To: hand design team
Subject: kick-off, myoelectric prosthetic hand

Our dealers, the orthopaedic workshops that fit arm prostheses, want an adult right hand with five digits for people who have lost a hand below the elbow. The wearer must be able to make a fist, pinch between thumb and index finger, and hold a key between the thumb and the side of the index. He changes grip by muscle signals alone, without the other hand.

**Needs**
- Volume: 150 a year.
- Mass: 480 g.
- Size: at most 200 mm from the wrist face to the longest fingertip with the hand open, and 95 mm across the palm without the thumb.
- Opening: an 85 mm jar fits between thumb and index.
- Forces: 15 N at the tips of index and middle finger, 31 N at the thumb tip, and 31 N sideways on the index in the key grip. Any of these three digits carries 1 kg at its tip.
- Speed: open to shut in 0.7 s.
- It keeps its grip when the battery dies.
- Daily wear, with dust and splashes, but no immersion.

**Fixed interfaces**
- Battery in the socket: 11.1 V, 6 A. Motor power: 24 W in all.
- The socket ends in an oval of 38 x 34 mm, which the hand continues.
- The forearm's half of the quick-release wrist has a 23 mm spigot. Its balls lock in a 25 mm groove, 2 mm wide, that starts 2.3 mm above the wrist face. A ring engages 24 notches. Power and two muscle signals come through a four-pole coaxial plug in the centre.

**Money**
Works cost should stay under 3,000 euro, and tooling under 20,000 euro in all.

**Shop**
We have CNC mills and lathes, a grinder, a saw and assembly benches. Local firms do sheet metal, castings, heat treatment, gear cutting, plastic and rubber moulding, 3D printing, springs, plating, painting and circuit boards.

The designer's answer:

**What the grips ask of the joints**

The fingertip load acts 73 mm from the knuckle, so 15 N asks 15 x 0.073 = 1.10 N m. The thumb's lever is 67 mm: 31 N asks 2.09 N m. The key grip pushes the index sideways 43 mm from its knuckle, which is 1.32 N m across the hinge. A kilogram at a tip asks about 0.7 N m at the joint.

Each finger is rigid and curved, and turns only at its knuckle. A second driven joint in each finger would wrap objects better, but it adds mass at the far end. With thumb flexion and thumb swing that makes six joints.

**Three motors for six joints**

One motor a joint would weigh 6 x 22 = 132 g and, at 8 W each, draw twice the 24 W allowed. One motor for everything can't make a key grip and a pinch. Three motors of 8 W use the allowance exactly: one flexes the thumb, one moves middle, ring and little finger together, and one serves the index.

All three are the same 10 mm brushless gear motor, giving 0.075 N m continuously and 0.19 N m at 2 A. One motor and one worm for all drives helps the cost aim.

**One crank closes the index and swings the thumb**

The thumb must stand in two places, beside the index for a key and opposite it for a pinch. A fourth motor breaks the power limit, and a thumb set by hand needs the other hand.

So the index motor turns an 8 mm crank, which pulls the finger through a 41.4 mm rod and a 6.8 mm rocker. The finger is fully open at the crank's dead point and closes by 80° whichever way the crank leaves it. Passing the dead point can therefore swing the thumb. Screw gears of 22 and 9 teeth turn a Geneva driver 2.44 times as fast as the crank. Its pin moves the slotted wheel by 28° during 152° of its own turn. That is 62° of crank, or 31° to each side, and the index moves only about 15° meanwhile. For the rest of the stroke the blocking disc locks the thumb.

A blocked thumb would load the small screw gears with the full motor. Near the dead point the current is therefore cut at 0.55 A instead of 2 A, or 0.66 N m at the crank. Alone, this cut would leave the index as little as 10 of its 15 N between about 6 and 16° from open. While the finger closes, the controller therefore raises the cut by the share that the index's strain gauge measures, so that the screw gears still take no more than those 0.66 N m. On opening it doesn't, since that load then helps to drive them.

**Holding without current**

A brake on each drive adds mass and wiring. A single-start worm does the job with the reduction we need anyway. Its module of 0.6 on a 7 mm pitch diameter gives a lead angle of 4.9°, which holds while tooth friction stays above about 0.08.

I count on 40% efficiency. With 32 teeth, thumb and index crank get 0.075 x 0.4 x 32 = 0.96 N m continuously and 2.43 N m at peak. That peak pushes the worm endways with 2.43 / 0.0096 = 250 N, so it runs between two thrust bearings. The motor only turns it through a tang. The worm is case-hardened and polished, and the wheels are phosphor bronze.

**Three fingers on one shaft**

The fingers' worm wheel has 24 teeth and sits on a 5 mm shaft, 18 mm below the knuckles. Pinions of 20 teeth drive sectors of 25-tooth gears on the finger roots. At 2 A that would give 2.17 N m for the three; their driver stops at 1.6 A, which leaves 2.17 x 0.8 = 1.74 N m at peak. The knuckles fan by 5° from one to the next while the shaft is straight, so the two outer pinions have tapered teeth. A differential would let the fingers close round uneven objects, but it needs room and mass; I leave it out.

**The thumb carries its own motor**

A motor in the palm would have to drive across the swing axis. In the thumb it needs only a lead. Its worm wheel is fixed to the swinging carrier, so the worm travels round the wheel and takes the thumb along.

**A frame between two skins**

Fingertip loads on index and middle finger bend the frame with about 4 N m at the wrist. A 3.5 mm plate of aluminium 7075 carries everything. Two rails on its palm side, 6 mm high and 3.2 mm wide, raise the stiffness of a 40 mm strip from 143 to about 940 mm⁴. They stand on the base, whose two posts hold the plate.

Both palm motors lie behind the plate, with the circuit board over them on 12 mm standoffs. That leaves 0.8 mm over the motors' bodies, which are sleeved.

Outside the frame come thin inner shells, a silicone glove and a hard two-part cover of 2 mm. The glove is meant to keep out water and dust, and the cover takes the knocks.

**Making 150 a year**

Twelve different plastic pieces would need twelve injection moulds, which the tooling limit can't bear. They are printed in nylon powder (PA12), so snaps and undercuts cost nothing, and the visible ones are painted. Frame pieces are milled from 7075. Most gears are hobbed, and the rod is cut from sheet by laser.

The glove is moulded in seven pieces, parted in its folds so that each core can be stripped from a simple mould, then bonded into one skin. The fingertips are NBR rubber for grip.

Bearings, dowels, E-clips, screws, gear motors and the wrist's coaxial socket are bought.

**Leads, board and supply**

Each motor has a flat eight-core lead. The thumb's passes close to both thumb axes and has slack inside the bellows. Strain gauges sit in thumb, index and middle finger. The finger leads cross the knuckle on its axis, so closing the hand doesn't pull them. Three drivers limited to 2 A would take all of the battery's 6 A and leave nothing for the electronics, which need 0.1 A. The fingers' driver is therefore set to 1.6 A, the other two to 2 A. The Hall sensors only count, so every drive finds zero against a stop.

**Building and opening it**

Each worm goes into its case with bearings, sleeve and a picked shim that leaves 0.02 mm of end play. The three geared fingers are threaded on their shaft at the bench, so that the bearings line up before the blocks are screwed down. Then come the index drive, the thumb's swing unit, the thumb, the board and the inner shells. The glove is rolled on, the finger shells follow, and the cover snaps shut. For service the cover comes off by pushing in three snap buttons. The ring and little shells are bonded, so removing the whole glove is workshop work.

**Check against the brief**

- Grips and grip change: the drives can make all three grips, and the thumb locks in both places. Control by muscle signals is to be tested.
- Mass: missed. My tally is 345 g for palm and drives, 75 g for fingers, 27 g for crank and rod, and 96 g for the thumb with its carrier. That is 543 g, 63 g over, and still to be weighed. Cover, inner shells, plate and gear cases must be thinned as far as their loads allow, which is still to be worked out piece by piece. But by my estimate they weigh only about 100 g together, so a fifth off them saves 20 g and leaves about 523 g. Would the workshops take that?
- Size: met, with about 182 of 200 mm length and 84 of 95 mm width.
- Opening: about 100 mm between the pads at the index crank's dead point, but only about 85 mm once the thumb has locked opposite the index. That leaves nothing to spare: holding the jar is to be tested, and the thumb must open beyond its 44° if it jams.
- Thumb, 31 N: to be tested. As a short push it asks 2.09 of 2.43 N m, and the glove's drag comes on top. Continuously it gives about 14 N.
- Middle finger, 15 N: met as a short push, 1.10 of 1.74 N m.
- Index, 15 N: met as a short push over most of the stroke. At full closing the finger turns up to 1.7 times as fast as the crank, which asks 1.9 of 2.43 N m. Between about 6 and 16° from open, 15 N asks up to 0.66 x 15 / 10 = 0.99 N m, and the raised cut allows 0.66 + 0.99 = 1.65 of 2.43 N m. That is to be tested with the thumb blocked.
- Key grip, 31 N: the hinge's two bushes take about 134 N each. To be tested for wear.
- 1 kg at a tip: met by the thumb, with 0.66 of 0.96 N m continuously, and by the middle finger, with 0.72 of 0.86 N m. The index may ask 1.22 N m of its crank, above the continuous rating, so it lifts briefly and the worm then holds. About 16° from open it asks 0.65 N m, which the cut of 0.66 alone would barely leave. Raised by the gauge it allows 0.66 + 0.65 = 1.31 N m, and that is to be tested too.
- Speed: 90° of crank at 156°/s takes 0.58 s unloaded. To be tested against the glove's drag.
- Grip without battery: to be tested, with greased teeth and vibration.
- Dust and splashes: to be tested. The glove is the only seal.
- Motor power: met as rated, 3 x 8 = 24 W. Short pushes draw up to 5.6 x 11.1 = 62 W, which the workshops have yet to allow.
- Supply: not shown yet. If all three drives stall at once, 2 + 2 + 1.6 + 0.1 = 5.7 A leaves 0.3 A, or 5%, for scatter in the three cuts. Their tolerance must be worked out, and the cuts lowered if it is more.
- Wrist: drawn to the given sizes; to be tried on a forearm half. The base continues the socket's oval of 38 x 34 mm, but 4 mm up the cover steps out to about 57 x 41 mm. I still have to ask the workshops whether that will do; if not, cover, glove and inner shells must taper toward the oval.
- Cost and tooling: not costed; prices for the pieces and the eleven rubber moulds are needed before release. The common motor and worm, the printed plastics and the simple glove moulds serve them.

Three more weak spots stay open. There is no overload clutch, so a fall loads gears and frame directly; that load must be worked out, and a clutch added if they can't bear it. If one of the three coupled fingers is stopped, all three stop; whether that suits the wearers is a question for the workshops. And a blocked thumb puts an estimated 2,750 MPa on the screw gears' teeth, more than case-hardened steel endures in repeated use, so these gears must grow or the cut of 0.55 A must fall.

The model that follows doesn't have the thinner cover, shells, plate and cases yet, nor larger screw gears or a lower cut. Release waits for these, for the tests, sums and prices named above, and for the workshops' answers on the mass that remains, the 62 W, the step at the wrist and the coupled fingers.

design.py (build123d, millimetres) builds the pieces and their assembly, and ends with product, the parts list, where each made piece names the folder of its shop programs. Part 1 of 4:

FILE: design.py
"""Right: a myoelectric hand with five digits, six joints and three motors."""

import math
from bisect import bisect
from functools import cache
from itertools import accumulate

from build123d import *

# X runs from the index to the little finger, Y from the back of the hand to the palm, Z from the wrist up.

# ---- Axes
FINGERS = ("index", "middle", "ring", "little")
KNUCKLE_Y, KNUCKLE_PITCH, FAN = 4, 20, 5
RING_X, RING_Z, RING_FAN = 9, 112.5, 3
INDEX_X, INDEX_Z = -31, 110.5
FINGER_OPEN, FINGER_SHUT = -17, 63
SWING_X, SWING_Y = -13, 14.7
THUMB_AZIMUTH, THUMB_STEP = 42, 28  # the lateral place, from the palm's normal; the swing to the place opposite the index finger
THUMB_OUT, THUMB_Z, THUMB_RISE = 22.5, 57.5, 65  # flexion axis from the swing axis, its height, slope of the thumb's motor
THUMB_OPEN, THUMB_SHUT = -44, 21
CRANK_STROKE, OVERRUN = 90, 1  # to each side of the dead point; from the end of a working range to its homing stop

# ---- Palm skin. Rows: z, thumb side, little-finger side, back, palm, and the Y at which either side stands out most
PALM = [(0, -27.5, 28.5, -21.5, 19.5, -1.5, -1.5), (14, -30, 29, -21.5, 21, -2, -2), (35, -34.5, 32, -21, 21.5, -2, -2.5), (55, -38.5, 35.5, -20, 21.5, 0, -2.5),
        (70, -41.5, 38, -19.5, 22, 2, -2.5), (85, -43, 40, -18.5, 22, 4, -2.5), (100, -43, 41, -17.5, 21.5, 5, -2.5), (124, -42.5, 41, -17, 21, 5, -2.5)]
PALM_FULL = (2.6, 3.0, 2.3, 3.6)  # fullness of the four quarters, anticlockwise from the palm's little-finger side
COVER_Z, COVER_WALL, COVER_EDGE, COVER_ROLL = 4, 2, 1.5, 3.5  # the wrist's edge is rounded; the upper rim rolls in to the glove
GLOVE_WALL, SHELL_WALL, SKIN_GAP = 1.3, 1.2, 0.1
GLOVE_IN = COVER_WALL + SKIN_GAP
SHELL_IN = GLOVE_IN + GLOVE_WALL + SKIN_GAP
BACK_RIM = [(-48, 101), (-38, 101), (-30, 102), (-19, 104), (-7, 104), (13, 99), (28, 94.5), (46, 90)]  # x, z
FRONT_RIM = [(-48, 101), (-38, 96.5), (-26, 95.5), (-15, 98.5), (-3, 101), (10, 98.5), (29, 94), (46, 90)]
SEAM = [(-3, -4), (7, -5), (26, -7.5), (43, -8.5), (63, -6.5), (83, -4), (100, -1.5), (112, 0)]  # z, y
SEAM_GAP = 0.2
WINDOW_EDGE = [(30, 88.5), (19, 86), (13, 84.3), (8, 82), (4.3, 77), (3.5, 69), (4, 57), (3.5, 42), (1, 31), (3, 24), (9, 19), (16, 14.5), (30, 7)]  # y, z
WINDOW_SIDE = [(-50, 87), (-38, 86.5), (-25, 86), (-12, 85.3), (-1.5, 82.3), (7.5, 76), (14.5, 66), (18, 50), (16, 35), (8, 21), (-3, 15), (-15, 13.5), (-30, 15), (-50, 21)]  # x, z
BEAD_R, BEAD_RISE, BEAD = 5.5, 0.5, [(-0.8, 31), (-0.4, 26.8), (1.6, 22.8), (5, 19.7), (8.6, 17.2), (12.6, 14.6), (16.6, 12.6), (19.6, 11.6)]  # the lip under the window; y, z
SNAPS = [(-1, 3, 91), (1, 2, 84), (1, -0.5, 16)]  # side, y, z
SNAP_D, SNAP_SUNK, SNAP_RAMP, TONGUE_W, TONGUE_L = 3, 0.25, 27, 8, 3.5
TONGUES, TONGUE_IN = [*SNAPS, (-1, -3, 12)], COVER_WALL / 2 + 0.05
TONGUE_TAPER, NOSE = (0.55, 14), (6, 1.9)  # a tip's depth and angle; the first tongue's nose, its reach from the snap and how far it turns in
SNAP_ROOM, SNAP_NOTCH = (1.9, 1, 1), 10.5  # depth of the flat in the glove behind each snap, into which it gives; half the notch for it in the inner shells
STAR_PITCH, STAR_X, STAR_Z, STAR_RIB, STAR_DEPTH = 7.9, -15, 35, 0.6, 0.4
PANEL_SIDE, PANEL_TOP, PANEL_FOOT = 3, 8.5, 3.5  # smooth margins round the relief
PANEL_LINE = (1.7, 0.5, 0.25)  # the fine line down each side of the relief: from the seam, width, depth
BUTTON_X, BUTTON_Z, BUTTON_R, BUTTON_L, BUTTON_SLIT = -13.5, 32.5, 4.2, 7.5, 0.7
BUTTON_PAD, BUTTON_NUB = (2.9, 3.2, 0.3), (1.3, 1.9, 1.1)  # half width, half height, rise
BUTTON_LEAF, SWITCH_X, SWITCH_H, PIP_D = 0.85, -11.2, 1.6, 4  # the tongue's springy part, the switch under it and the pip that presses this
PIP_GAP = SWITCH_H + 0.15
MOUND = {"index": (11.4, 15.5), "middle": (12.5, 19), "ring": (12.5, 19), "little": (11.4, 18.5)}  # half width, depth to the back
MOUND_FRONT, MOUND_FROM, MOUND_TO = 14.6, 98, 114
LOW_MOUND = (93.5, 103, (22, 30), (1, 9))  # the little finger's swells lower on the palm side: from, to, and the x and y over which it sets in
WORM_MOUND = (18.5, 8, 17, 104)  # x, half width, depth to the back, z from which it fades: the valley over the fingers' gear case is shallow
LEDGE = [(-50, 112.5), (-31, 114.5), (-11, 117.5), (9, 116.5), (29, 114), (48, 110.5)]  # x, z over the knuckles
LEDGE_EDGE, LEDGE_WALL = 1.1, 2.2
LEDGE_FALL = [(-26, 3), (-16, 2.2), (-6, 1), (2, -0.6), (9, -4.6), (15, -9.8), (22, -16)]  # y from the knuckles, rise: it falls to the crease under the fingers

# ---- Finger skin, from each knuckle. Rows: y, z, slope of the section, half width, depth to the back, depth to the front, fullness of the back
FINGER = {  # the second row is the crest of the middle joint
    "index": [(21, 28.5, 42, 7.4, 7, 7.4, 3), (27, 33, 53, 7.2, 7.9, 6.7, 3), (32.5, 36.5, 58, 7, 6.8, 6.6, 3), (40.5, 40.5, 64, 6.7, 6.8, 6.5, 3), (48.5, 44.5, 72, 6.4, 5.1, 6.3, 2.8), (60, 48, 78, 5.6, 4.4, 4.9, 2.5)],
    "middle": [(18, 30, 38, 8.1, 7.1, 7.6, 3), (25.5, 35, 53, 7.9, 8, 7.6, 3), (32, 38.5, 60, 7.4, 7.2, 7.2, 3), (42.5, 43, 68, 6.7, 7.2, 6.6, 3), (50.5, 45.5, 76, 6.2, 4.8, 5.9, 2.8), (59.5, 47.5, 80, 5.7, 4.1, 4.6, 2.5)],
    "ring": [(16.5, 31, 36, 8, 7.1, 7.8, 3), (21.5, 36, 52, 8.3, 8.2, 7.7, 3), (27.5, 39.5, 60, 7.5, 7.2, 7, 3), (35.5, 43, 68, 6.5, 7.3, 6.2, 3), (44.5, 46, 76, 6.1, 4.6, 5.6, 2.8), (52, 48.5, 78, 5.3, 3.9, 4.6, 2.5)],
    "little": [(16.5, 25.5, 44, 7.1, 7.1, 6.6, 3), (21.5, 28.5, 54, 6.8, 6.3, 6.4, 3), (28.5, 31.5, 62, 6.4, 5.4, 6, 3), (35, 34.5, 66, 5.7, 4.5, 5.2, 2.8), (39.5, 37, 70, 4.8, 3.9, 4.3, 2.5)],
}
TIP_DOME = {"index": 8, "middle": 9, "ring": 7, "little": 5.5}
PAD_EDGE = {  # y, z: where the rubber pad meets the shell
    "index": [(33, 22.5), (28.6, 26.8), (29.2, 29.5), (33, 33.2), (39, 38.6), (41.7, 43.7), (38.5, 51)],
    "middle": [(30, 24), (25, 28), (25.2, 30.5), (28.5, 33.5), (34.8, 38.7), (38, 44.2), (36, 52)],
    "ring": [(28.5, 25.5), (22.8, 29.5), (21.5, 32.5), (23, 36), (27, 40.5), (31.2, 45.9), (29, 53)],
    "little": [(27, 20), (22.5, 24), (22.3, 27), (25, 30.5), (28, 35), (27, 41)],
}
FINGER_FULL, PAD_WALL, CUFF_L, CUFF_GAP, SKIRT_FROM = 2.5, 1.8, 5, 0.4, 3
BARREL = [(0, -2.6, 23, 9.3, 13.2, 13.4, 2.5), (0, 3, 8, 9.3, 12.3, 12.3, 2.5)]  # the sleeve's root, inside the knuckle
FOLDS = [(0.8, 6, 13, 9.2, 10.4, 11, 2.4), (2.3, 9.4, 19, 9.1, 7.6, 10, 2.2), (2.9, 10.9, 22, 9.1, 10.8, 9.8, 2.6), (4.2, 13.2, 26, 9.1, 10.2, 9.5, 2.6),  # they fade out at the sides
         (5, 14.5, 28, 9, 6.4, 9.1, 2.2), (5.6, 15.5, 29, 8.9, 6.2, 9, 2.2), (6.3, 16.8, 30, 8.9, 8.1, 8.9, 3)]
GUARD_SWELL = (0.3, 1.1, 0.8)  # the first three rows stand so much further toward the palm over a knuckle guard
FOLD_SIZE = {"index": (1.35, 1, 1.04, 1.7), "middle": (1, 1, 1, 0), "ring": (1, 0.96, 0.97, 0.3), "little": (0.85, 0.8, 0.95, 0.9)}  # in y, in z, across; shift to the palm

# ---- Thumb skin, from the swing axis. The bellows' rows also have the fullness of the quarter over the swing guard, and a turn toward the palm's normal
THUMB = [(32, 54, 78, 18, 21.6, 21.6), (38.5, 63, 54, 16, 17.3, 17.2), (45, 76, 36, 13.7, 13.7, 13.8), (51.5, 90, 26, 11.4, 11, 10.7), (59.5, 104.5, 27, 11.4, 11, 10.6), (63.5, 112, 31, 10.5, 10.3, 9.4)]
THUMB_DOME, THUMB_FULL, THUMB_WALL, BELLOWS_WALL, GLOVE_STRETCH = 13, 2.1, 1.5, 1.6, 0.35
THUMB_LAP = [THUMB[0], tuple(a + 0.45 * (b - a) for a, b in zip(*THUMB[:2]))]  # over these 5 mm the bellows is bonded into the thumb's glove in a half lap
BELLOWS = [(-7, 49, 90, 25.5, 31, 31, 3.8, 27), (1, 48.5, 90, 25.5, 31, 32, 3.7, 25), (7.5, 47.5, 91, 24, 30.5, 32, 2.4, 19), (10.5, 47, 92, 23.5, 30, 31.5, 2.2, 15), (13, 48, 91, 21, 27.5, 26.5, 2.1, 13),
           (15.5, 48, 91, 22.5, 28.5, 28.3, 2.1, 10), (19, 48.5, 89, 22, 28, 26.5, 2.1, 7), (21, 50.5, 87, 19, 24.5, 24, 2.1, 5), (23.5, 51, 85, 20.5, 25.5, 25.5, 2.1, 3),
           (27, 52, 82, 20, 24.3, 24, 2.1, 1), (29, 53.3, 80, 17.3, 21, 20.6, 2.1, 0), (*THUMB[0], THUMB_FULL, 0)]

# ---- Bearings and shafts
SHAFT_D, STRONG_D, FLAT_DEPTH, SHAFT_PLAY = 4, 5, 0.5, 0.02  # every shaft has two flats; those that carry a worm wheel are the strong ones
BEARINGS = {  # type, bore, outside, width, the flange's diameter and width
    "Flanged bearing": ("F684ZZ", 4, 9, 4, 10.3, 1), "Lay bearing": ("MF115ZZ", 5, 11, 4, 12.6, 0.8), "Bearing": ("MR115ZZ", 5, 11, 4, 0, 0),
    "Wheel bearing": ("F685", 5, 11, 3, 12.5, 0.8), "Crank bearing": ("F695", 5, 13, 4, 15, 1), "Worm bearing": ("MR74", 4, 7, 2, 0, 0)}
SEAT_D, WHEEL_SEAT_D, CRANK_SEAT_D = (BEARINGS[name][2] - 0.01 for name in ("Flanged bearing", "Wheel bearing", "Crank bearing"))  # N7
FLANGE_W, LAY_FLANGE_W, WHEEL_FLANGE_W, CRANK_FLANGE_W = (BEARINGS[name][5] for name in ("Flanged bearing", "Lay bearing", "Wheel bearing", "Crank bearing"))
FLANGE_BUSH, BUSH_PLAY = (6, 3.75, 8, 1), 0.03  # outside, length, the flange's diameter and width: for the index's knuckle and the Geneva driver
DOWEL_D, DOWEL_L = 2.5, 10
SLOT_W, HUB_W, HUB_D, FACE_W = 6.6, 5.5, 5.4, 5  # between two cheeks; a hub between their bearings; its gear
WHEEL_GAP, STRONG_HUB_D = 8, 6.6  # between the cheeks of the thumb's and the index's case; a hub on a strong shaft
BOSS_R, LAY_BOSS_R, WHEEL_BOSS_R, LEAD_IN, PRESS, END_PLAY = 6.2, 7, 7.5, 0.3, 0.02, 0.1
CLIP_GROOVE, CLIP_D, CLIP_T, CLIP_END = 3.2, 7, 0.6, 1.65  # DIN 6799; from a shaft's end to the inner wall of its groove
SET_SCREW = (2.5, 3)

# ---- Worm drives
WORM_MODULE, WORM_D, WORM_L = 0.6, 7, 10
WHEEL_TEETH = {"thumb": 32, "index": 32, "fingers": 24}  # the fingers have a spur stage after theirs
WHEEL_W, THROAT_R, THROAT_LIP = 4, 4, 0.35  # the throat is that of a hob a little larger than the worm; the tips rise so far on each side of it
WHEEL_HOLES = (6, 3.2, 5.6)  # in the large wheel's web: how many, their diameter, the radius that they stand on
WORM_ANGLE = math.degrees(math.asin(WORM_MODULE / WORM_D))
WORM_LEAD = math.pi * WORM_MODULE / math.cos(math.radians(WORM_ANGLE))
WORM_OFFSET = {drive: (WORM_D + teeth * WORM_LEAD / math.pi) / 2 for drive, teeth in WHEEL_TEETH.items()}
WORM_SEAT, WORM_NECK_D, JOURNAL_TIGHT, TANG_W, TANG_L, BACKLASH = 5.8, 5.2, 0.008, 1.5, 2.3, 0.03
THRUST_D, THRUST_W, THRUST_WASHER, WORM_PLAY = 9, 4, 1.2, 0.02  # F4-9M at each end of a worm, and the end play between the two
SHIM_T = 0.4  # each case is gauged with its worm in, and the shim under the motor's nose is picked to leave that play
WORM_BEARING_D, WORM_BEARING_W = BEARINGS["Worm bearing"][2:4]
THRUST_END = WORM_SEAT + THRUST_W
WORM_END = THRUST_END + END_PLAY + WORM_BEARING_W
SLEEVE_L, SLEEVE_LIP, LIP_D = 2.7, 0.5, 6
MOTOR_FACE = THRUST_END + WORM_PLAY + SLEEVE_L + SHIM_T
MOTOR_D, MOTOR_L, MOTOR_PITCH, MOTOR_NOSE, MOTOR_COLLAR = 10, 43, 0.5, 1.5, (11.6, 1.5)
SHRINK_WALL, SHRINK_SPAN = 0.2, (10, 40)  # the sleeve that insulates a motor from the board, from and to behind its face
CASE_HALF, CASE_BACK, CASE_TOP, CASE_MOUTH, CASE_WINDOW, CASE_BEVEL, CASE_RIDGE, EAR_T = 6.2, 5.9, 12.5, 18.5, 8.3, 2, 3, 4.5
CASE_FACE = {drive: CASE_HALF - offset for drive, offset in WORM_OFFSET.items()}  # Y of the face that lies on the plate, from the wheel's axis
INDEX_FLANGE = [(12.6, -10.3), (12.6, 13), (-2.4, 19.5), (-2.4, 26), (-9, 26), (-19, 24), (-19, -10.5), (-12.5, -18.5), (0, -18.5), (0, -10.3)]  # x, z: it bridges the plate's cut-out, and carries the index block
INDEX_EAR_HOLES, EAR_DOWEL = [(9.8, -7), (9.8, 7), (-10.4, -15)], (9.8, 0)
FORM_SCREW, FORM_FROM, FORM_BLOCK_Y = (-4.4, -14.5), -11, -1.9  # y, z in the thumb's case
FORM_WALL, FORM_FLOOR = 1.8, 3  # the thumb's form is hollow beyond a floor that lies on the case
RIBBON_T, RIBBON_W = 0.8, 6.4  # a motor's lead: eight cores of AWG 26 side by side

# ---- Fingers
SPUR_MODULE, SECTOR_TEETH, PINION_TEETH, PINION_W, LAY_DROP = 0.8, 25, 20, 4.5, 18
PLATE_DROP, STOP_ARM_L, STOP_ARM_T, STOP_ARM_R = 9.4, 12.5, 4.2, 5  # the plate's edge lies below the lay shaft, within the stop arm's reach
SECTOR_GAPS, SECTOR_HUB_R, LAP_R, LAP_HALF, LAP_Z = (-3, 6), 4.5, 8.8, 5.4, 3.8  # the tooth gaps at which the sector ends
LAP_SCREWS = [(-2.8, 6.3), (2.8, 6.3)]
CORE = {"index": (33, 26, 14, 23), "middle": (29, 26, 14, 23), "ring": (29, 26, 14, 23), "little": (29, 23.5, 26, 16)}  # lean, length to the bend, bend, length beyond
CORE_ROOT_H, CORE_H, SHELL_PINS, PIN_D, PIN_HOLE = 7, 5.2, (15, 20), 2, 2.2
INDEX_CORE_W, CORE_SLOT = 6, (2.2, 10.4)  # the index is the anvil of the key grip; width and end of the fork in which its rod runs
GAUGE_Z, GAUGE_LEAD_D, LEAD_CLIP, LEAD_CLIP_Z, LEAD_SLANT = 20.8, 0.8, (3.2, 2, 1.6), 15.8, 35
BLOCK_W, BLOCK_WAIST, BLOCK_FOOT, BLOCK_SLOT_END, FOOT_SCREW = 11.6, 5.4, 35.2, 28.6, (3.1, 32.4)
BLOCK_HEEL, HUB_HOLE = (-4, -26.2), 7.5  # y, z to which the lay shaft's boss runs out over the plate's edge; where a hub passes a cheek
FOOT_Y, KNUCKLE_PIN_L = (-1.5, 5), 14
INDEX_FOOT, INDEX_SCREWS = (10.8, 19, 32.3), [(7.2, -21.8), (7.2, -29.8)]  # its far side, from and to below the knuckle
INDEX_TOE, INDEX_DOWELS = (-1.3, 1.5, 26.5), [(7.2, -25.8), (-3.55, -23.5)]  # x, y and depth to which the toe reaches; a dowel on each side of the rod takes its pull into the case
INDEX_LEG, INDEX_WALL = 8, (6, 18.7)  # below the knuckle: where the leg swells to the foot's width; the wall between the cheeks
GUARD_R, GUARD_GAP, GUARD_W, GUARD_BEVEL, GUARD_END = 11.9, 0.4, 8.2, 0.9, (8.9, -14)  # its outside, its room over the teeth; y, z of its lower end
GUARD_RAILS, GUARD_HOOD = 8, -35  # the angles from the palm's normal to which its rails and its hood reach

# ---- Index four-bar and thumb swing
CRANK_DROP, CRANK_R, ROD_L, ROCKER_R, ROCKER_ANGLE = 45, 8, 41.4, 6.8, 67
CRANK_X, CRANK_T, ROD_T, EYE_R, ROD_PIN_D, BUSH_D, PIN_HEAD = 1.15, 4.3, 2, 3.7, 4, 5.2, (5.6, 0.8)  # the rod runs in the finger's middle plane
INDEX_CASE_X, CRANK_HUB_R, CRANK_EYE_R = 13.2, 3.7, 4
OUTER_CHEEK, OUTER_CHEEK_R = (-5.8, -2.8), 8.5  # it holds the crank's third bearing; from the knuckle's middle
BRIDGE_Z, CRANK_WINDOW_TOP = -10.5, 13.5  # the foot of that cheek's bridge; the end of the flange's window for crank and rod
SCREW_MODULE, SCREW_TEETH, SCREW_W, SCREW_PRESSURE, SCREW_GEAR_HELIX = 0.5, (22, 9), 3, 25, 38
GENEVA_CENTRES, GENEVA_Z, GENEVA_T, GENEVA_HIGH, GENEVA_PLAY = 17, 44, 2.4, 5.9, 0.06  # the slot lies in the lower level, the locking arcs in the upper
GENEVA_PIN_D, GENEVA_DISC_R, GENEVA_FLAT, GENEVA_LOCK_R, GENEVA_CUSP, GENEVA_SPAN = 2.2, 6.2, 3.9, 15.5, 11.6, 41
GENEVA_HOLES = (4.2, [(6, -3.2), (6, 3.2)])  # they lighten the wheel
GENEVA_PIN_R = GENEVA_CENTRES * math.sin(math.radians(THUMB_STEP / 2))
GENEVA_R = GENEVA_CENTRES * math.cos(math.radians(THUMB_STEP / 2))
DRIVER_LUG_R, DRIVER_COLLAR, DRIVER_NECK_D = 4.2, 0.7, 4.4
HOOD_WALL, HOOD_FROM, HOOD_TO = 1, -30, (85, 165)  # the swing guard's angles from +X: to where it covers the Geneva driver, and the pinion
LOWER_LUG, UPPER_LUG, LUG_T, DRIVER_LUG_X, POST_X = (25, 31.4), (52, 59.5), 3, -4, -11  # at the swing bearings each lug is thinner
BRACKET_FOOT, BRACKET_SCREWS = (SWING_X - BOSS_R, 3.5, 6), [(-16.2, 28), (0.5, 28), (-0.8, 55.8)]
CARRIER_HUB_R, CARRIER_SCREW_Z, FORK_W, FORK_FROM, FORK_EYE_R = 5.5, 38, 21, 10.5, 5.5
FORK_GAP = 2 * (CASE_HALF + WHEEL_FLANGE_W + END_PLAY)
STOP_PIN_D, STOP_PIN_L, STOP_PIN_ARM = 2.5, 20, 8.5

# ---- Frame, wrist and board
PLATE_T = 3.5
PLATE_BACK = KNUCKLE_Y + CASE_FACE["fingers"]
PLATE_FRONT = PLATE_BACK + PLATE_T
BASE_W, BASE_D, BASE_H = 38, 34, 11
BASE_POSTS, BASE_SCREWS = (5.4, 13, 8, 24.7), [(x, z) for z in (14.8, 21.7) for x in (-9.2, 9.2)]  # from and to in x, thickness, top
RAIL_W, RAIL_H, RAILS = 3.2, 6, [[(14.9, BASE_H), (20.5, 74.5)], [(-14.9, BASE_H), (-21.2, 25), (-25.6, 54)]]  # two rails on the plate's palm side stand on the base
WRIST_D, WRIST_H, WRIST_BORE, WRIST_FLOOR, WRIST_GROOVE, WRIST_SCREW_R = 28, 7.5, 23, 2, (25, 2.3, 2), 7.8
WRIST_TEETH, WRIST_GAP, WRIST_TOOTH_H = 24, 2, 0.8
WRIST_SOCKET, WRIST_SOCKET_FLANGE = (9, 0.75), (10, 1)  # thread and pitch; diameter and height
GROMMET, GROMMET_D, GROMMET_BORE, KEYHOLE_W = (3, 37.5), 6.5, 4.5, 3.2
PLATE_WINDOWS = [(8.5, 15, 34, 56), (-13.5, -4, 32.5, 39), (-17.5, -9.5, 41.5, 47), (11.5, 17, 60, 71)]  # the first is for the thumb's plugs
PLATE_BAYS = [(22, 33.5, 40.5), (23, 47.5, 56.5)]  # in its edge, between the shells' screws: x, from and to
BOARD_T, BOARD_SPACER = 1, 12
BOARD_OUTLINE = [(-17, 19), (17.5, 19), (17.5, 72), (9.5, 72), (9.5, 80.5), (5.4, 80.5), (5.4, 93.5), (-6, 93.5), (-6, 70), (-3, 46), (-20, 46), (-20, 30)]
RADIO, LAMP = (-0.3, 85.2), (BUTTON_X - 1.1, BUTTON_Z - BUTTON_R)  # the radio lies under the board's tongue, clear of metal; the lamp shines through the glove and the button's slit
BOARD_HOLES = [(-17, 38), (6.6, 30.4), (5.5, 58.4)]
SHELL_Z, SHELL_SPLIT, SHELL_OVER_BOARD = (BASE_H + 0.3, 82), 1.2, 0.85
SHELL_SCREWS = {"back": [(-23.8, 42), (24.8, 44), (26.5, 70)], "front": [(21.7, 30), (24.5, 60)]}
SOCKETS = {  # x, z, the way that the lead leaves (0 toward the little finger, 90 toward the knuckles), width and depth
    "thumb": (13.6, 36, 0, 18, 7.6), "index": (-7.4, 22.9, -90, 18, 7.6), "fingers": (13.6, 62, 0, 18, 7.6), "wrist": (9.3, 22.9, -90, 15, 7.6),
    "thumb gauge": (14.4, 49, 0, 7.6, 5.8), "middle gauge": (5.6, 77.2, 90, 7.6, 5.8), "index gauge": (-2.1, 77.2, 90, 7.6, 5.8)}


def sin(degrees):
    return math.sin(math.radians(degrees))


def cos(degrees):
    return math.cos(math.radians(degrees))


def polar(r, degrees, centre=(0, 0)):
    return centre[0] + r * cos(degrees), centre[1] + r * sin(degrees)


def point(frame, x=0, y=0, z=0):
    return list((frame * Pos(x, y, z)).position)


def way(frame, x=0, y=0, z=0):
    return list((frame * Pos(x, y, z)).position - frame.position)


# ================================================================ Frames
def knuckle(finger):
    """X along the knuckle's axis, Z up the fanned finger."""
    k = FINGERS.index(finger) - 2
    x, z = (INDEX_X, INDEX_Z) if finger == "index" else polar(k * KNUCKLE_PITCH, -RING_FAN, (RING_X, RING_Z))
    return Pos(x, KNUCKLE_Y, z) * Rot(0, RING_FAN + k * FAN, 0)


def leaning(finger):
    """Z up the root of the finger's core."""
    return knuckle(finger) * Rot(-CORE[finger][0], 0, 0)


def past_bend(finger):
    """From the knuckle: Z along the end of the core, on which the shell sits."""
    lean, length, bend, _ = CORE[finger]
    return Rot(-lean, 0, 0) * Pos(0, 0, length) * Rot(-bend, 0, 0)


ALONG_X, TO_PALM, TO_BACK, UPSIDE_DOWN = Rot(0, 90, 0), Rot(-90, 0, 0), Rot(90, 0, 0), Rot(180, 0, 0)
SWING = Pos(SWING_X, SWING_Y, 0) * Rot(0, 0, THUMB_AZIMUTH)  # Y points out along the thumb
LAY = knuckle("ring") * Pos(0, 0, -LAY_DROP)
LAY_PITCH = KNUCKLE_PITCH - LAY_DROP * sin(FAN) / cos(FAN)
CRANK_Y = CASE_FACE["fingers"] - CASE_FACE["index"]  # both cases lie on the back of the plate
CRANK = knuckle("index") * Pos(0, CRANK_Y, -CRANK_DROP)
INDEX_FAN = RING_FAN - 2 * FAN
# A gear case: X along its wheel's axis, the worm behind the wheel, the motor toward -Z
CASES = {"thumb": SWING * Pos(0, THUMB_OUT, THUMB_Z) * Rot(90 + THUMB_RISE, 0, 0), "index": CRANK * Pos(INDEX_CASE_X, 0, 0), "fingers": LAY * Pos(LAY_PITCH / 2, 0, 0)}
PINION_HUB_W = BLOCK_W - 2 * (BEARINGS["Lay bearing"][3] - LAY_FLANGE_W) - END_PLAY
LAY_HUB = (BLOCK_W / 2 + LAY_FLANGE_W + END_PLAY / 2, LAY_PITCH - (PINION_HUB_W + END_PLAY) / 2)  # the wheel's and the stop arm's hub fill this from the ring block's bearing to the next pinion
SCREW_HELIX = (SCREW_GEAR_HELIX, 90 + INDEX_FAN - SCREW_GEAR_HELIX)  # the pinion has the larger share, which makes it thicker
SCREW_R = [SCREW_MODULE * teeth / 2 / cos(helix) for teeth, helix in zip(SCREW_TEETH, SCREW_HELIX)]
DRIVER_Y = CRANK.position.Y + sum(SCREW_R)
GENEVA_LINE = math.degrees(math.asin((DRIVER_Y - SWING_Y) / GENEVA_CENTRES))
DRIVER_X = SWING_X + GENEVA_CENTRES * cos(GENEVA_LINE)
SCREW_GEAR_X = (DRIVER_X - CRANK.position.X) / cos(INDEX_FAN)
SCREW_Z = point(CRANK, SCREW_GEAR_X)[2]
# The four-bar in the index knuckle's y, z; CRANK_REST is how far the crank stands before its dead point
ROCKER_PIN = polar(ROCKER_R, 90 - ROCKER_ANGLE)
REACH = math.dist(ROCKER_PIN, (CRANK_Y, -CRANK_DROP))
CRANK_ANGLE = math.degrees(math.atan2(ROCKER_PIN[1] + CRANK_DROP, ROCKER_PIN[0] - CRANK_Y) + math.acos((REACH**2 + CRANK_R**2 - ROD_L**2) / (2 * REACH * CRANK_R)))
CRANK_PIN = polar(CRANK_R, CRANK_ANGLE, (CRANK_Y, -CRANK_DROP))
OPEN_PIN = polar(ROCKER_R, 90 - ROCKER_ANGLE - FINGER_OPEN)
CRANK_REST = CRANK_ANGLE - math.degrees(math.atan2(OPEN_PIN[1] + CRANK_DROP, OPEN_PIN[0] - CRANK_Y))
CRANK_ENDS = [round(CRANK_ANGLE - 180 + math.degrees(math.asin((CRANK_EYE_R - CRANK_HUB_R) / CRANK_R)), 1), round(CRANK_REST + CRANK_STROKE)]  # at the first its flank lies on the case's bridge
STOP_ARM_LIFT = (OVERRUN - FINGER_OPEN) * SECTOR_TEETH / PINION_TEETH
STOP_PIN = Pos(0, THUMB_OUT, THUMB_Z) * Rot(90 + THUMB_RISE + THUMB_OPEN - OVERRUN, 0, 0) * Pos(0, -STOP_PIN_ARM, CASE_TOP + STOP_PIN_D / 2)  # in the carrier
ROD = knuckle("index") * Pos(-ROD_T / 2, *CRANK_PIN) * Rot(-math.degrees(math.atan2(ROCKER_PIN[0] - CRANK_PIN[0], ROCKER_PIN[1] - CRANK_PIN[1])), 0, 0)
DRIVER_ANGLE = 180 + GENEVA_LINE - CRANK_REST * SCREW_TEETH[0] / SCREW_TEETH[1]
DRIVER = Pos(DRIVER_X, DRIVER_Y, GENEVA_Z) * Rot(0, 0, DRIVER_ANGLE)
GENEVA = Pos(SWING_X, SWING_Y, GENEVA_Z) * Rot(0, 0, GENEVA_LINE + THUMB_STEP / 2)
GENEVA_KEY = 90 + THUMB_AZIMUTH - GENEVA_LINE - THUMB_STEP / 2


# ================================================================ Sculpted bodies
def between(rows, t):
    """The row at t (its first entry), on curves through the given rows that never overshoot them."""
    steps = [b[0] - a[0] for a, b in zip(rows, rows[1:])]
    rates = [[(v - u) / h for u, v in zip(a, b)] for a, b, h in zip(rows, rows[1:], steps)]
    slopes = [rates[0], *([2 * p * q / (p + q) if p * q > 0 else 0 for p, q in zip(a, b)] for a, b in zip(rates, rates[1:])), rates[-1]]
    k = min(max(bisect([r[0] for r in rows], t) - 1, 0), len(steps) - 1)
    s, h = (t - rows[k][0]) / steps[k], steps[k]
    return [(1 + 2 * s) * (1 - s) ** 2 * a + s * (1 - s) ** 2 * h * p + s * s * (3 - 2 * s) * b + s * s * (s - 1) * h * q for a, b, p, q in zip(rows[k], rows[k + 1], slopes[k], slopes[k + 1])]


def oval(x0, x1, y0, y1, full, count, mids=(0, 0)):
    """Points at even steps round a full oval, anticlockwise from its +Y side. mids: the Y at which it reaches x0 and x1."""
    points, centre = [], (x0 + x1) / 2
    for quarter in (1, 2, 3, 0):
        mid, power = mids[quarter in (0, 3)], 2 / (full[quarter] if isinstance(full, tuple) else full)
        turns = [90 * quarter + k / 2 for k in range(181)]
        fine = [(centre + (x1 - centre) * math.copysign(abs(round(cos(t), 12)) ** power, cos(t)), mid + ((y1 if quarter < 2 else y0) - mid) * abs(round(sin(t), 12)) ** power) for t in turns]
        run = [0, *accumulate(math.dist(a, b) for a, b in zip(fine, fine[1:]))]
        for k in range(count // 4):
            s = run[-1] * k / (count // 4)
            i = bisect(run, s) - 1
            points.append(tuple(a + (b - a) * (s - run[i]) / (run[i + 1] - run[i]) for a, b in zip(fine[i], fine[i + 1])))
    return points


def ring(points):
    """A smooth closed outline through points, in four arcs."""
    p, n = [Vector(v) for v in points[1:] + points[:1]], len(points)
    heading = lambda i: ((p[(i + 1) % n] - p[i - 1]) * 8 - p[(i + 2) % n] + p[i - 2]) / 12
    return Wire([Edge.make_spline((p + p)[i:i + n // 4 + 1], [heading(i), heading((i + n // 4) % n)], parameters=list(range(n // 4 + 1)), scale=False) for i in range(0, n, n // 4)])


def lofted(sections):
    return Solid.make_loft([ring(s) for s in sections])


def ahead(row, by, size=1.0):
    """A limb's row, moved along its own normal and scaled."""
    return (row[0] + by * sin(row[2]), row[1] + by * cos(row[2]), row[2], *(v * size for v in row[3:6]), *row[6:])


def limb(rows, wall=0.0, dome=0.0, full=FINGER_FULL, count=14, past=(0, 0), own=(2, 3)):
    """A finger, thumb or bellows through its rows, or the room inside its wall. dome closes the far end; past runs an open end on; own: the quarters that take a row's fullness."""
    run = [0, *accumulate(math.hypot(math.dist(a[:2], b[:2]), 0.6 * max(abs(v - u) for u, v in zip(a[3:6], b[3:6]))) for a, b in zip(rows, rows[1:]))]
    table = [(s, *r) for s, r in zip(run, rows)]
    laid = [between(table, run[-1] * k / (count - 1))[1:] for k in range(count)]
    laid = [(*r[:3], *(v - wall for v in r[3:6]), *r[6:]) for r in laid]
    laid = [ahead(laid[0], -past[0])] * bool(past[0]) + laid + [ahead(laid[-1], past[1])] * bool(past[1])
    if dome:
        laid += [ahead(laid[-1], (dome - wall) * sin(t), cos(t) ** 0.85) for t in (18, 36, 52, 66, 77, 86)]
    sections = []
    for y, z, slope, half, back, front, *more in laid:
        fuller, yaw = *more, *(full, 0)[len(more):]
        quarters = tuple(fuller if quarter in own else full for quarter in range(4))
        sections.append([(u * cos(yaw), y + v * cos(slope) - u * sin(yaw), z - v * sin(slope)) for u, v in oval(-half, half, -back, front, quarters, 16)])
    return lofted(sections)


def palm_section(z, inset, count=40):
    _, x0, x1, y0, y1, *mids = between(PALM, z)
    return oval(x0 + inset, x1 - inset, y0 + inset, y1 - inset, PALM_FULL, count, mids)


@cache
def palm_body(inset, z0=0, z1=108):
    """The palm from z0 to z1, so far inside the cover's outside."""
    return lofted([[(x, y, z) for x, y in palm_section(z, inset)] for z in (z0 + (z1 - z0) * k / 9 for k in range(10))])


def prism(plane, curve, corners, reach=60, along=None):
    """A curve, closed by straight lines through the corners, and drawn out to both sides of its plane."""
    ends = [curve[-1], *corners, curve[0]]
    outline = Wire([Edge.make_spline([Vector(p) for p in curve]), *(Edge.make_line(a, b) for a, b in zip(ends, ends[1:]))])
    along = Vector(along or plane.z_dir) * reach
    return Solid.extrude(Pos(-along) * (plane * Face(outline)), along * 2)


def above(lines, top=135):
    """All that lies over a surface through lines that run across the hand."""
    outlines = []
    for line in lines:
        corners = [line[-1], (*line[-1][:2], top), (*line[0][:2], top), line[0]]
        outlines.append(Wire([Edge.make_spline([Vector(p) for p in line], parameters=[p[0] for p in line]), *(Edge.make_line(a, b) for a, b in zip(corners, corners[1:]))]))
    return Solid.make_loft(outlines)


def slab(x0, x1, y0, y1, z0, z1):
    return Solid.make_box(x1 - x0, y1 - y0, z1 - z0, Plane((x0, y0, z0)))


def rod(at, along, d, length):
    return Solid.make_cylinder(d / 2, length, Plane(at, z_dir=along))


@cache
def thumb_window():
    return prism(Plane.YZ, WINDOW_EDGE, []) & prism(Plane.XZ, WINDOW_SIDE, [])


# ================================================================ Cover
def seam_side(side):
    """All that lies before (1) or behind (-1) the seam, and its gap."""
    return prism(Plane.YZ, [(y - side * SEAM_GAP / 2, z) for z, y in SEAM], [(40 * side, SEAM[-1][0]), (40 * side, SEAM[0][0])])


@cache
def cover_tube():
    """Its upper rim passes from the back's line to the palm's along the sides."""
    rims = [[(x, y, (1 - share) * between(BACK_RIM, x)[1] + share * between(FRONT_RIM, x)[1]) for x in range(-48, 47, 4)] for y, share in ((-30, 0), (-18, 0), (-6, 0.1), (6, 0.6), (18, 1), (30, 1))]
    with BuildPart() as tube:
        add(palm_body(0, COVER_Z))
        add(above(rims), mode=Mode.SUBTRACT)
        fillet([e for e in tube.edges() if e.bounding_box().min.Z > SHELL_Z[1]], COVER_ROLL)
        fillet(tube.faces().sort_by(Axis.Z)[0].edges(), COVER_EDGE)
        add(palm_body(COVER_WALL), mode=Mode.SUBTRACT)
    return tube.part


def on_side(side, y, z, inset):
    """On the palm's side, so far inside the cover's outside: X toward the palm, Z outward."""
    at = lambda y, z: Vector(*min((p for p in palm_section(z, inset, 720) if p[0] * side > 0), key=lambda p: abs(p[1] - y)), z)
    forward, up = at(y + 2, z) - at(y - 2, z), at(y, z + 3) - at(y, z - 3)
    return Plane(at(y, z), x_dir=forward, z_dir=forward.cross(up) * side).location


def tongue(side, y, z, reach, grow=0.0):
    """The back cover's tongues lie in half the palm cover's wall."""
    half = TONGUE_W / 2 + grow
    return palm_body(TONGUE_IN - grow / 2) & slab(*sorted((20 * side, 50 * side)), -12, y + reach + grow, z - half, z + half)


def tapered_tongues():
    deep, angle = TONGUE_TAPER
    tips = [on_side(side, y + TONGUE_L, z, TONGUE_IN) * Pos(0, 0, -deep) * Rot(0, angle, 0) * slab(-3.5, 2, -TONGUE_W, TONGUE_W, 0, 3) for side, y, z in TONGUES[1:]]
    return [tongue(*TONGUES[0], 2), *(tongue(*at, TONGUE_L).cut(tip) for at, tip in zip(TONGUES[1:], tips))]


def tongue_nose():
    """The palm cover curls in before the first snap; this ramp leads the tongue under its edge."""
    reach, deep = NOSE
    section = Face(Wire.make_polygon([(x, 0.1 - TONGUE_W / 2, z) for x, z in ((1.7, -0.1), (reach, -deep), (reach, -deep - 0.7), (1, -1.1), (0, -0.6))]))
    return on_side(*SNAPS[0], TONGUE_IN) * Solid.extrude(section, (0, TONGUE_W - 0.2, 0))


def snap_rooms(grow, reach=14, through=0):
    """What the glove leaves free behind the snaps; grown by a wall."""
    half = TONGUE_W / 2 + 1 + grow
    return [on_side(side, y + 1.5, z, GLOVE_IN) * slab(-reach, reach, -half, half, -deep - grow - through, 4) for (side, y, z), deep in zip(SNAPS, SNAP_ROOM)]


def snap_pegs(d):
    return [rod((25 * side, y, z), (side, 0, 0), d, 25) for side, y, z in SNAPS]


def snap_barbs():
    """Pegs with a ramp toward the palm and a square catch behind; they are pushed in through their holes to let go."""
    barbs = []
    for (side, y, z), peg in zip(SNAPS, snap_pegs(SNAP_D - 0.2)):
        x = min((p for p in palm_section(z, SNAP_SUNK, 720) if p[0] * side > 0), key=lambda p: abs(p[1] - y))[0]
        ramp = Pos(x, y - 0.2, z) * Rot(0, 0, side * SNAP_RAMP) * slab(*sorted((0, 5 * side)), -4, 4, -4, 4)
        barbs.append(palm_body(SNAP_SUNK) & peg.cut(ramp))
    return barbs


@cache
def back_line(z):
    """The back of the cover at a height, as rows: way along it from STAR_X, x, y."""
    line = palm_section(z, 0, 240)[60:181]
    run = [0, *accumulate(math.dist(a, b) for a, b in zip(line, line[1:]))]
    zero = between([(p[0], s) for p, s in zip(line[10:-10], run[10:-10])], STAR_X)[1]
    return [(s - zero, *p) for s, p in zip(run, line)]


def on_back(s, z, lift=0.0):
    """The point s along the back of the cover at height z, lifted off it."""
    def at(level):
        line = back_line(level)
        i = min(max(bisect(line, (s,)), 1), len(line) - 1)
        a, b = Vector(*line[i - 1][1:], level), Vector(*line[i][1:], level)
        return a + (b - a).normalized() * (s - line[i - 1][0]) + (b - a).normalized().cross(Vector(0, 0, 1)) * lift
    low = 2 * math.floor(z / 2)
    return at(low) + (at(low + 2) - at(low)) * ((z - low) / 2)


def in_panel(s, z):
    """The nearest place inside the relief's smooth margins."""
    z = max(z, COVER_Z + PANEL_FOOT)
    level = 2 * round(z / 2)
    behind = [row[0] for row in back_line(level) if row[2] < between(SEAM, level)[1]]
    s = min(max(s, behind[0] + PANEL_SIDE), behind[-1] - PANEL_SIDE)
    return s, min(z, between(BACK_RIM, on_back(s, z).X)[1] - PANEL_TOP)


def star_pits():
    """Hemp-leaf relief: each triangle of the lattice holds three sunken three-sided facets."""
    pits, rise, lift, root = [], STAR_PITCH * sin(60), 0.14, BUTTON_X - BUTTON_L - STAR_X
    inner = STAR_PITCH / 2 * sin(15) / cos(15)
    size = (inner - STAR_RIB / 2) / inner * (1 + lift / STAR_DEPTH)
    for row in range(-5, 10):
        for k in range(-12, 17):
            up = (k + row) % 2
            centre = (k * STAR_PITCH / 2, STAR_Z + rise * (row + (1 / 3 if up else 2 / 3)))
            for turn in (0, 120, 240):
                facing = turn + (-90 if up else 90)
                deepest = polar(rise / 3 - inner, facing, centre)
                corners = [centre, *(polar(rise * 2 / 3, facing + t, centre) for t in (-60, 60))]
                a, b, c = [in_panel(*(d + (v - d) * size for v, d in zip(p, deepest))) for p in corners]
                before_button = deepest[0] < root and abs(deepest[1] - BUTTON_Z) < BUTTON_R + 1
                if before_button:  # the relief ends where the button's thin leaf begins
                    a, b, c = [(min(s, root), z) for s, z in (a, b, c)]
                area = ((b[0] - a[0]) * (c[1] - a[1]) - (b[1] - a[1]) * (c[0] - a[0])) / 2
                if area < 2.5:
                    continue
                if area < 7:
                    deepest = [sum(v) / 3 for v in zip(a, b, c)]
                rim, tip = [on_back(*p, lift) for p in (a, b, c)], on_back(*deepest, -STAR_DEPTH * min(area / 7, 1))
                if before_button or math.hypot(tip.X - min(max(tip.X, BUTTON_X - BUTTON_L), BUTTON_X), tip.Z - BUTTON_Z) > BUTTON_R + 1:
                    peak = on_back(*deepest, 1.5)
                    pits.append(Solid(Shell([Face(Wire.make_polygon([p, q, end])) for p, q in zip(rim, rim[1:] + rim[:1]) for end in (tip, peak)])))
    return pits


def panel_lines():
    (inside, width, depth), lines = PANEL_LINE, []
    for side in (-1, 1):
        sections = []
        for z in range(8, 94 if side < 0 else 84, 6):
            seam = between(SEAM, z)[1]
            s, _, y = min((row for row in back_line(z) if row[1] * side > 0), key=lambda row: abs(row[2] - seam))
            s += side * (seam - y - inside)
            sections.append(Wire.make_polygon([on_back(s - width, z, depth), on_back(s, z, -depth), on_back(s + width, z, depth)]))
        lines.append(Solid.make_loft(sections))
    return lines


def button_relief():
    """A low oval pad with an upright nub, by which a finger finds and presses the button."""
    centre = on_back(BUTTON_X - STAR_X, BUTTON_Z)
    face = Plane(centre, x_dir=(0, 0, 1), z_dir=on_back(BUTTON_X - STAR_X, BUTTON_Z, 1) - centre).location
    with BuildPart() as relief:
        with BuildSketch(Plane.XY.offset(-0.6)):
            Ellipse(BUTTON_PAD[1], BUTTON_PAD[0])
        extrude(amount=0.6 + BUTTON_PAD[2])
        with BuildSketch(Plane.XY.offset(BUTTON_PAD[2])):
            SlotOverall(2 * BUTTON_NUB[1], 2 * BUTTON_NUB[0])
        extrude(amount=BUTTON_NUB[2] - BUTTON_PAD[2])
        fillet(relief.edges().group_by(Axis.Z)[-1], 0.7)
    return face * relief.part


def make_back_cover():
    keep = tapered_tongues() + snap_barbs()
    with BuildPart() as cover:
        add(cover_tube())
        add(seam_side(1).cut(*keep), mode=Mode.SUBTRACT)
        with BuildSketch(Plane.XZ.offset(10)):  # the button is a tongue, slit on three sides
            with Locations((BUTTON_X - BUTTON_L, BUTTON_Z)):
                SlotCenterToCenter(2 * BUTTON_L, 2 * BUTTON_R + BUTTON_SLIT)
                SlotCenterToCenter(2 * BUTTON_L, 2 * BUTTON_R - BUTTON_SLIT, mode=Mode.SUBTRACT)
                Rectangle(20, 20, align=(Align.MAX, Align.CENTER), mode=Mode.SUBTRACT)
        extrude(amount=15, mode=Mode.SUBTRACT)
        add(palm_body(BUTTON_LEAF) & slab(BUTTON_X - BUTTON_L, BUTTON_X, -30, 0, BUTTON_Z - BUTTON_R, BUTTON_Z + BUTTON_R), mode=Mode.SUBTRACT)
        add([button_relief(), tongue_nose()])
        add(panel_lines(), mode=Mode.SUBTRACT)
        add(star_pits(), mode=Mode.SUBTRACT, clean=False)
    return cover.part


def window_bead():
    """It rises out of the cover's side, and sinks back into it toward the palm."""
    rises = [-0.3, BEAD_RISE / 2, *[BEAD_RISE] * (len(BEAD) - 3), -0.3]
    centres = [point(on_side(-1, y, z, 0), z=rise - BEAD_R) for (y, z), rise in zip(BEAD, rises)]
    path = Edge.make_spline(centres)
    return Solid.sweep(Face(Wire.make_circle(BEAD_R, Plane(path @ 0, z_dir=path % 0))), path).cut(palm_body(COVER_WALL / 2))


def make_palm_cover():
    with BuildPart() as cover:
        add(cover_tube())
        add(window_bead())
        add([seam_side(-1), thumb_window()], mode=Mode.SUBTRACT)
        add([tongue(*at, TONGUE_L if k else NOSE[0], 0.2) for k, at in enumerate(TONGUES)], mode=Mode.SUBTRACT)
        add(snap_pegs(SNAP_D), mode=Mode.SUBTRACT)
    return cover.part


# ================================================================ Glove
def eased(value, start, end):
    share = min(max((value - start) / (end - start), 0), 1)
    return share * share * (3 - 2 * share)


def glove_section(z, inset):
    """The palm's section, which swells into four knuckle mounds above the cover."""
    mounds, points, (low_from, low_to, in_x, in_y) = [], [], LOW_MOUND
    for finger, (half, back) in MOUND.items():
        at = knuckle(finger).position
        mounds.append((at.X, half - inset, back - inset - (back - 14) * (max(z - at.Z + 4, 0) / 11) ** 2))
    cx, half, back, fades = WORM_MOUND
    over_worm = [(cx, half, max(back - inset - (max(z - fades, 0) / 3.6) ** 2, 1))]
    for x, y in palm_section(z, GLOVE_IN + inset, 72):
        x0, low, high, lower = min(max(x, mounds[0][0]), mounds[-1][0]), 0.2, 1.6, eased(x, *in_x) * eased(y, *in_y)
        share = eased(z, MOUND_FROM + lower * (low_from - MOUND_FROM), MOUND_TO + lower * (low_to - MOUND_TO))
        for _ in range(20 * bool(share)):
            t = (low + high) / 2
            u, v = x0 + (x - x0) * t, (y - KNUCKLE_Y) * t
            full = 2.1 if v < 0 else 2.5
            inside = sum((abs((u - cx) / half) ** full + abs(v / (back if v < 0 else MOUND_FRONT - inset)) ** full + 1e-9) ** -6 for cx, half, back in mounds + over_worm * (v < 0)) > 1
            low, high = (t, high) if inside else (low, t)
        t = 1 + (low - 1) * share
        points.append((x0 + (x - x0) * t, KNUCKLE_Y + (y - KNUCKLE_Y) * t, z))
    return points


def over_ledge(drop):
    return above([[(x, KNUCKLE_Y + y, z + rise - drop) for x, z in LEDGE] for y, rise in LEDGE_FALL])

def glove_loft(inset):
    heights = [COVER_Z + 0.4 + inset, 15, 27, 39, 51, 63, 74, 84, 92, 98, 103, 107, 111, 115, 118.5, 122]
    return lofted([glove_section(z, inset) for z in heights])


def sleeve_rows(finger):
    in_y, in_z, across, shift = FOLD_SIZE[finger]
    folds = [(y * in_y + shift, BARREL[-1][1] + (z - BARREL[-1][1]) * in_z, slope, half * min(across, 1), back * across, *rest) for y, z, slope, half, back, *rest in FOLDS]
    root = [(*row[:5], row[5] + swell * (finger != "index"), row[6]) for row, swell in zip([*BARREL, *folds], GUARD_SWELL)]
    return [*root, *folds[1:], ahead(FINGER[finger][0], -CUFF_L, 1.02), ahead(FINGER[finger][0], -CUFF_GAP)]


def sleeve_room(finger, wall):
    """The inside leaves out the depth of the folds' crests."""
    rows = sleeve_rows(finger)
    for k, less in ((4, (0, 2.6, 0, 0.3)), (8, (0, 1.5, 0, 0.5))):
        rows[k] = (*rows[k][:3], *(v - d for v, d in zip(rows[k][3:], less)))
    return limb(rows[:5] + rows[6:], wall, count=20, past=(1, 1))


@cache
def bellows_body(wall):
    return SWING * limb(BELLOWS, wall, full=THUMB_FULL, count=36, past=(0, 0.6 * bool(wall)), own=(3,))


@cache
def palm_glove_form():
    """The outside of the palm glove, and the core that it is moulded over."""
    mouths = [knuckle(f) * limb([*sleeve_rows(f)[:2], ahead(sleeve_rows(f)[1], 6, 0.9)], -0.05, count=9, past=(2.5, 0)) for f in FINGERS]
    pip = rod((SWITCH_X, -25, BUTTON_Z), (0, 1, 0), PIP_D, 25 + PLATE_BACK - BOARD_SPACER - BOARD_T - PIP_GAP)  # presses the switch
    wrist = Solid.extrude(Face(Wire([Edge.make_ellipse(BASE_W / 2 - GLOVE_STRETCH, BASE_D / 2 - GLOVE_STRETCH)])), (0, 0, COVER_Z + 4))
    room = glove_loft(GLOVE_WALL).cut(over_ledge(LEDGE_WALL)).cut(pip, *snap_rooms(GLOVE_WALL)).fuse(wrist)
    for mouth in mouths:
        room = room.fuse(mouth)
    with BuildPart() as outside:
        add(glove_loft(0))
        add(over_ledge(0), mode=Mode.SUBTRACT)
        fillet([e for e in outside.edges() if e.bounding_box().min.Z > MOUND_FROM], LEDGE_EDGE)
        add(snap_rooms(0), mode=Mode.SUBTRACT)
    return outside.part, room, bellows_body(BELLOWS_WALL) & thumb_window()


def make_palm_glove():
    outside, room, window = palm_glove_form()
    with BuildPart() as glove:
        add(outside)
        add(room, mode=Mode.SUBTRACT)
        add(window, mode=Mode.SUBTRACT)
    return glove.part


@cache
def sleeve_form(finger):
    return limb(sleeve_rows(finger), count=48), sleeve_room(finger, GLOVE_WALL)


def make_sleeve(finger):
    outside, room = sleeve_form(finger)
    with BuildPart() as sleeve:
        add(outside)
        add(room, mode=Mode.SUBTRACT)
    return sleeve.part


def thumb_lap(wall=BELLOWS_WALL / 2):
    return limb(THUMB_LAP, wall, full=THUMB_FULL, count=2)


@cache
def bellows_form():
    room = limb(BELLOWS, BELLOWS_WALL, full=THUMB_FULL, count=36, own=(3,)).fuse(thumb_lap(BELLOWS_WALL))
    return bellows_body(0).fuse(SWING * thumb_lap()), SWING * room


def make_thumb_bellows():
    outside, room = bellows_form()
    with BuildPart() as bellows:
        add(outside)
        add(palm_body(GLOVE_IN), mode=Mode.SUBTRACT)
        add(room, mode=Mode.SUBTRACT)
    return bellows.part


@cache
def thumb_glove_form():
    return limb(THUMB, dome=THUMB_DOME, full=THUMB_FULL), limb(THUMB, THUMB_WALL, THUMB_DOME, THUMB_FULL).fuse(thumb_lap())


def make_thumb_glove():
    outside, room = thumb_glove_form()
    with BuildPart() as glove:
        add(outside)
        add(room, mode=Mode.SUBTRACT)
    return glove.part


# ================================================================ Finger shells and tips
@cache
def finger_form(finger):
    """The finger beyond the cuff, and the room that its rubber pad takes."""
    rows, edge = FINGER[finger], PAD_EDGE[finger]
    bone = limb(rows, PAD_WALL, TIP_DOME[finger], count=10)
    return limb(rows, dome=TIP_DOME[finger], count=18), prism(Plane.YZ, edge, [(edge[-1][0], 62), (80, 62), (80, edge[0][1])], 15).cut(bone)


def make_finger_shell(finger):
    outside, pad = finger_form(finger)
    with BuildPart() as shell:
        add(outside)
        add(pad, mode=Mode.SUBTRACT)
        y, z, slope, *_ = ahead(sleeve_rows(finger)[-3], SKIRT_FROM)
        add(sleeve_room(finger, GLOVE_WALL - GLOVE_STRETCH) & Pos(0, y, z) * Rot(-slope, 0, 0) * slab(-20, 20, -20, 20, 0, 30))  # the skirt that the sleeve grips
        half_w, half_h = (INDEX_CORE_W if finger == "index" else FACE_W) / 2 + 0.1, CORE_H / 2 + 0.1
        add(past_bend(finger) * slab(-half_w, half_w, -half_h, half_h, -15, CORE[finger][3] + 0.2), mode=Mode.SUBTRACT)
        add(Rot(-CORE[finger][0], 0, 0) * slab(-half_w, half_w, -half_h - 0.6, half_h + 0.5, 10, CORE[finger][1]), mode=Mode.SUBTRACT)
        if finger in ("index", "middle"):
            add([past_bend(finger) * rod((-12, 0, z), (1, 0, 0), PIN_HOLE, 24) for z in SHELL_PINS], mode=Mode.SUBTRACT)
    return shell.part


def make_fingertip(finger):
    outside, pad = finger_form(finger)
    with BuildPart() as tip:
        add(outside)
        add(pad, mode=Mode.INTERSECT)
    return tip.part


# ================================================================ Features that many pieces share
PITCHES = {2: 0.4, 2.5: 0.45, 3: 0.5}
SINKS = {2: 4.5, 2.5: 5.6, 3: 6.7}  # ISO 10642 heads


def hole(at, along, d, depth, sink=0.0):
    """A hole that starts at a face, with its 90 degree countersink."""
    bore = rod(at, along, d, depth)
    return bore.fuse(Solid.make_cone(sink / 2, d / 2, (sink - d) / 2, Plane(at, z_dir=along))) if sink else bore


def tapped(at, along, d, depth):
    """A blind tapped hole: the thread, and the drill's hole two pitches beyond it."""
    core, end = d - PITCHES[d], Vector(at) + Vector(along) * (depth + 2 * PITCHES[d])
    return rod(at, along, d, depth).fuse(rod(at, along, core, depth + 2 * PITCHES[d]), Solid.make_cone(core / 2, 0, 0.3 * core, Plane(end, z_dir=along)))


def keyed(angle=0.0, d=SHAFT_D):
    """The bore for a shaft with two flats; one faces the given way."""
    with BuildSketch() as section:
        Circle(d / 2)
        Rectangle(d - 2 * FLAT_DEPTH, 2 * d, rotation=angle, mode=Mode.INTERSECT)
    return section.sketch


def key_pilot(d=SHAFT_D):
    return d - 2 * FLAT_DEPTH - 0.1


def key_lead_ins(low, high, d=SHAFT_D):
    return [hole((0, 0, z), (0, 0, side), key_pilot(d), high - low, d + 2 * LEAD_IN) for z, side in ((low, 1), (high, -1))]


def flat_at(d=SHAFT_D):
    """A shaft's flat, from its axis."""
    return (d - SHAFT_PLAY) / 2 - FLAT_DEPTH


def flats(z0, z1, d=SHAFT_D):
    return [slab(*sorted((side * flat_at(d), side * d)), -d, d, z0, z1) for side in (-1, 1)]


def seats(at, along, d, length):
    """A bore through two cheeks, with a lead-in at each end for the bearing that is pressed in from there."""
    return [hole(Vector(at) + Vector(along) * side * length / 2, Vector(along) * -side, d, length, round(d + 2 * LEAD_IN, 1)) for side in (-1, 1)]


def turned(profile):
    """A solid of revolution about Z through (r, z) corners."""
    return Solid.revolve(Face(Wire.make_polygon([(r, 0, z) for r, z in profile])), 360, Axis.Z)


def involute_teeth(module, teeth, helix=0.0, backlash=BACKLASH, pressure=20, shift=0.0):
    """Square to the axis: the pitch radius, the base radius, and half a tooth's angle at any radius."""
    pitch_r, slope = module * teeth / 2 / cos(helix), sin(pressure) / cos(pressure) / cos(helix)
    base_r = pitch_r / math.hypot(1, slope)
    involute = lambda r: math.tan(a := math.acos(min(base_r / r, 1))) - a
    return pitch_r, base_r, lambda r: math.degrees(math.pi / 2 / teeth + (shift * slope - backlash / 2) / pitch_r + involute(pitch_r) - involute(r))


def gear_outline(module, teeth, helix=0.0, phase=0.0, backlash=BACKLASH, pressure=20):
    """A tooth points along phase."""
    pitch_r, base_r, half = involute_teeth(module, teeth, helix, backlash, pressure)
    tip_r, root_r = pitch_r + module, pitch_r - 1.25 * module
    radii, step, edges = (root_r, pitch_r, tip_r) if base_r < root_r + 0.05 else (base_r, pitch_r + 0.1 * module, tip_r), 360 / teeth, []
    for k in range(teeth):
        mid = phase + k * step
        rising, falling = ([polar(r, mid + side * half(r)) for r in radii[::-side]] for side in (-1, 1))
        foot, heel, next_foot = polar(root_r, mid - half(root_r)), polar(root_r, mid + half(root_r)), polar(root_r, mid + step - half(root_r))
        edges += [Edge.make_three_point_arc(*rising), Edge.make_three_point_arc(rising[2], polar(tip_r, mid), falling[0]), Edge.make_three_point_arc(*falling),
                  Edge.make_three_point_arc(heel, polar(root_r, mid + step / 2), next_foot)]
        if radii[0] > root_r:
            edges += [Edge.make_line(foot, rising[0]), Edge.make_line(falling[2], heel)]
    return Face(Wire(edges))


def gear_rim(module, teeth, width, helix=0.0, phase=0.0, pressure=20):
    """A gear's teeth, centred on Z = 0; a positive helix is right-handed."""
    twist = math.degrees(2 * width * sin(helix) / (module * teeth))
    face = Pos(0, 0, -width / 2) * gear_outline(module, teeth, helix, phase - twist / 2, pressure=pressure)
    return Solid.extrude_linear_with_rotation(face, (0, 0, 0), (0, 0, width), twist) if helix else Solid.extrude(face, (0, 0, width))


def keyed_gear(rim, d, low, high):
    """Teeth on a hub that reaches from low to high, for a shaft of d."""
    with BuildPart() as gear:
        add(rim)
        add(rod((0, 0, low), (0, 0, 1), HUB_D if d == SHAFT_D else STRONG_HUB_D, high - low))
        extrude(keyed(0, d), high - low, both=True, mode=Mode.SUBTRACT)
        add(key_lead_ins(low, high, d), mode=Mode.SUBTRACT)
    return gear.part
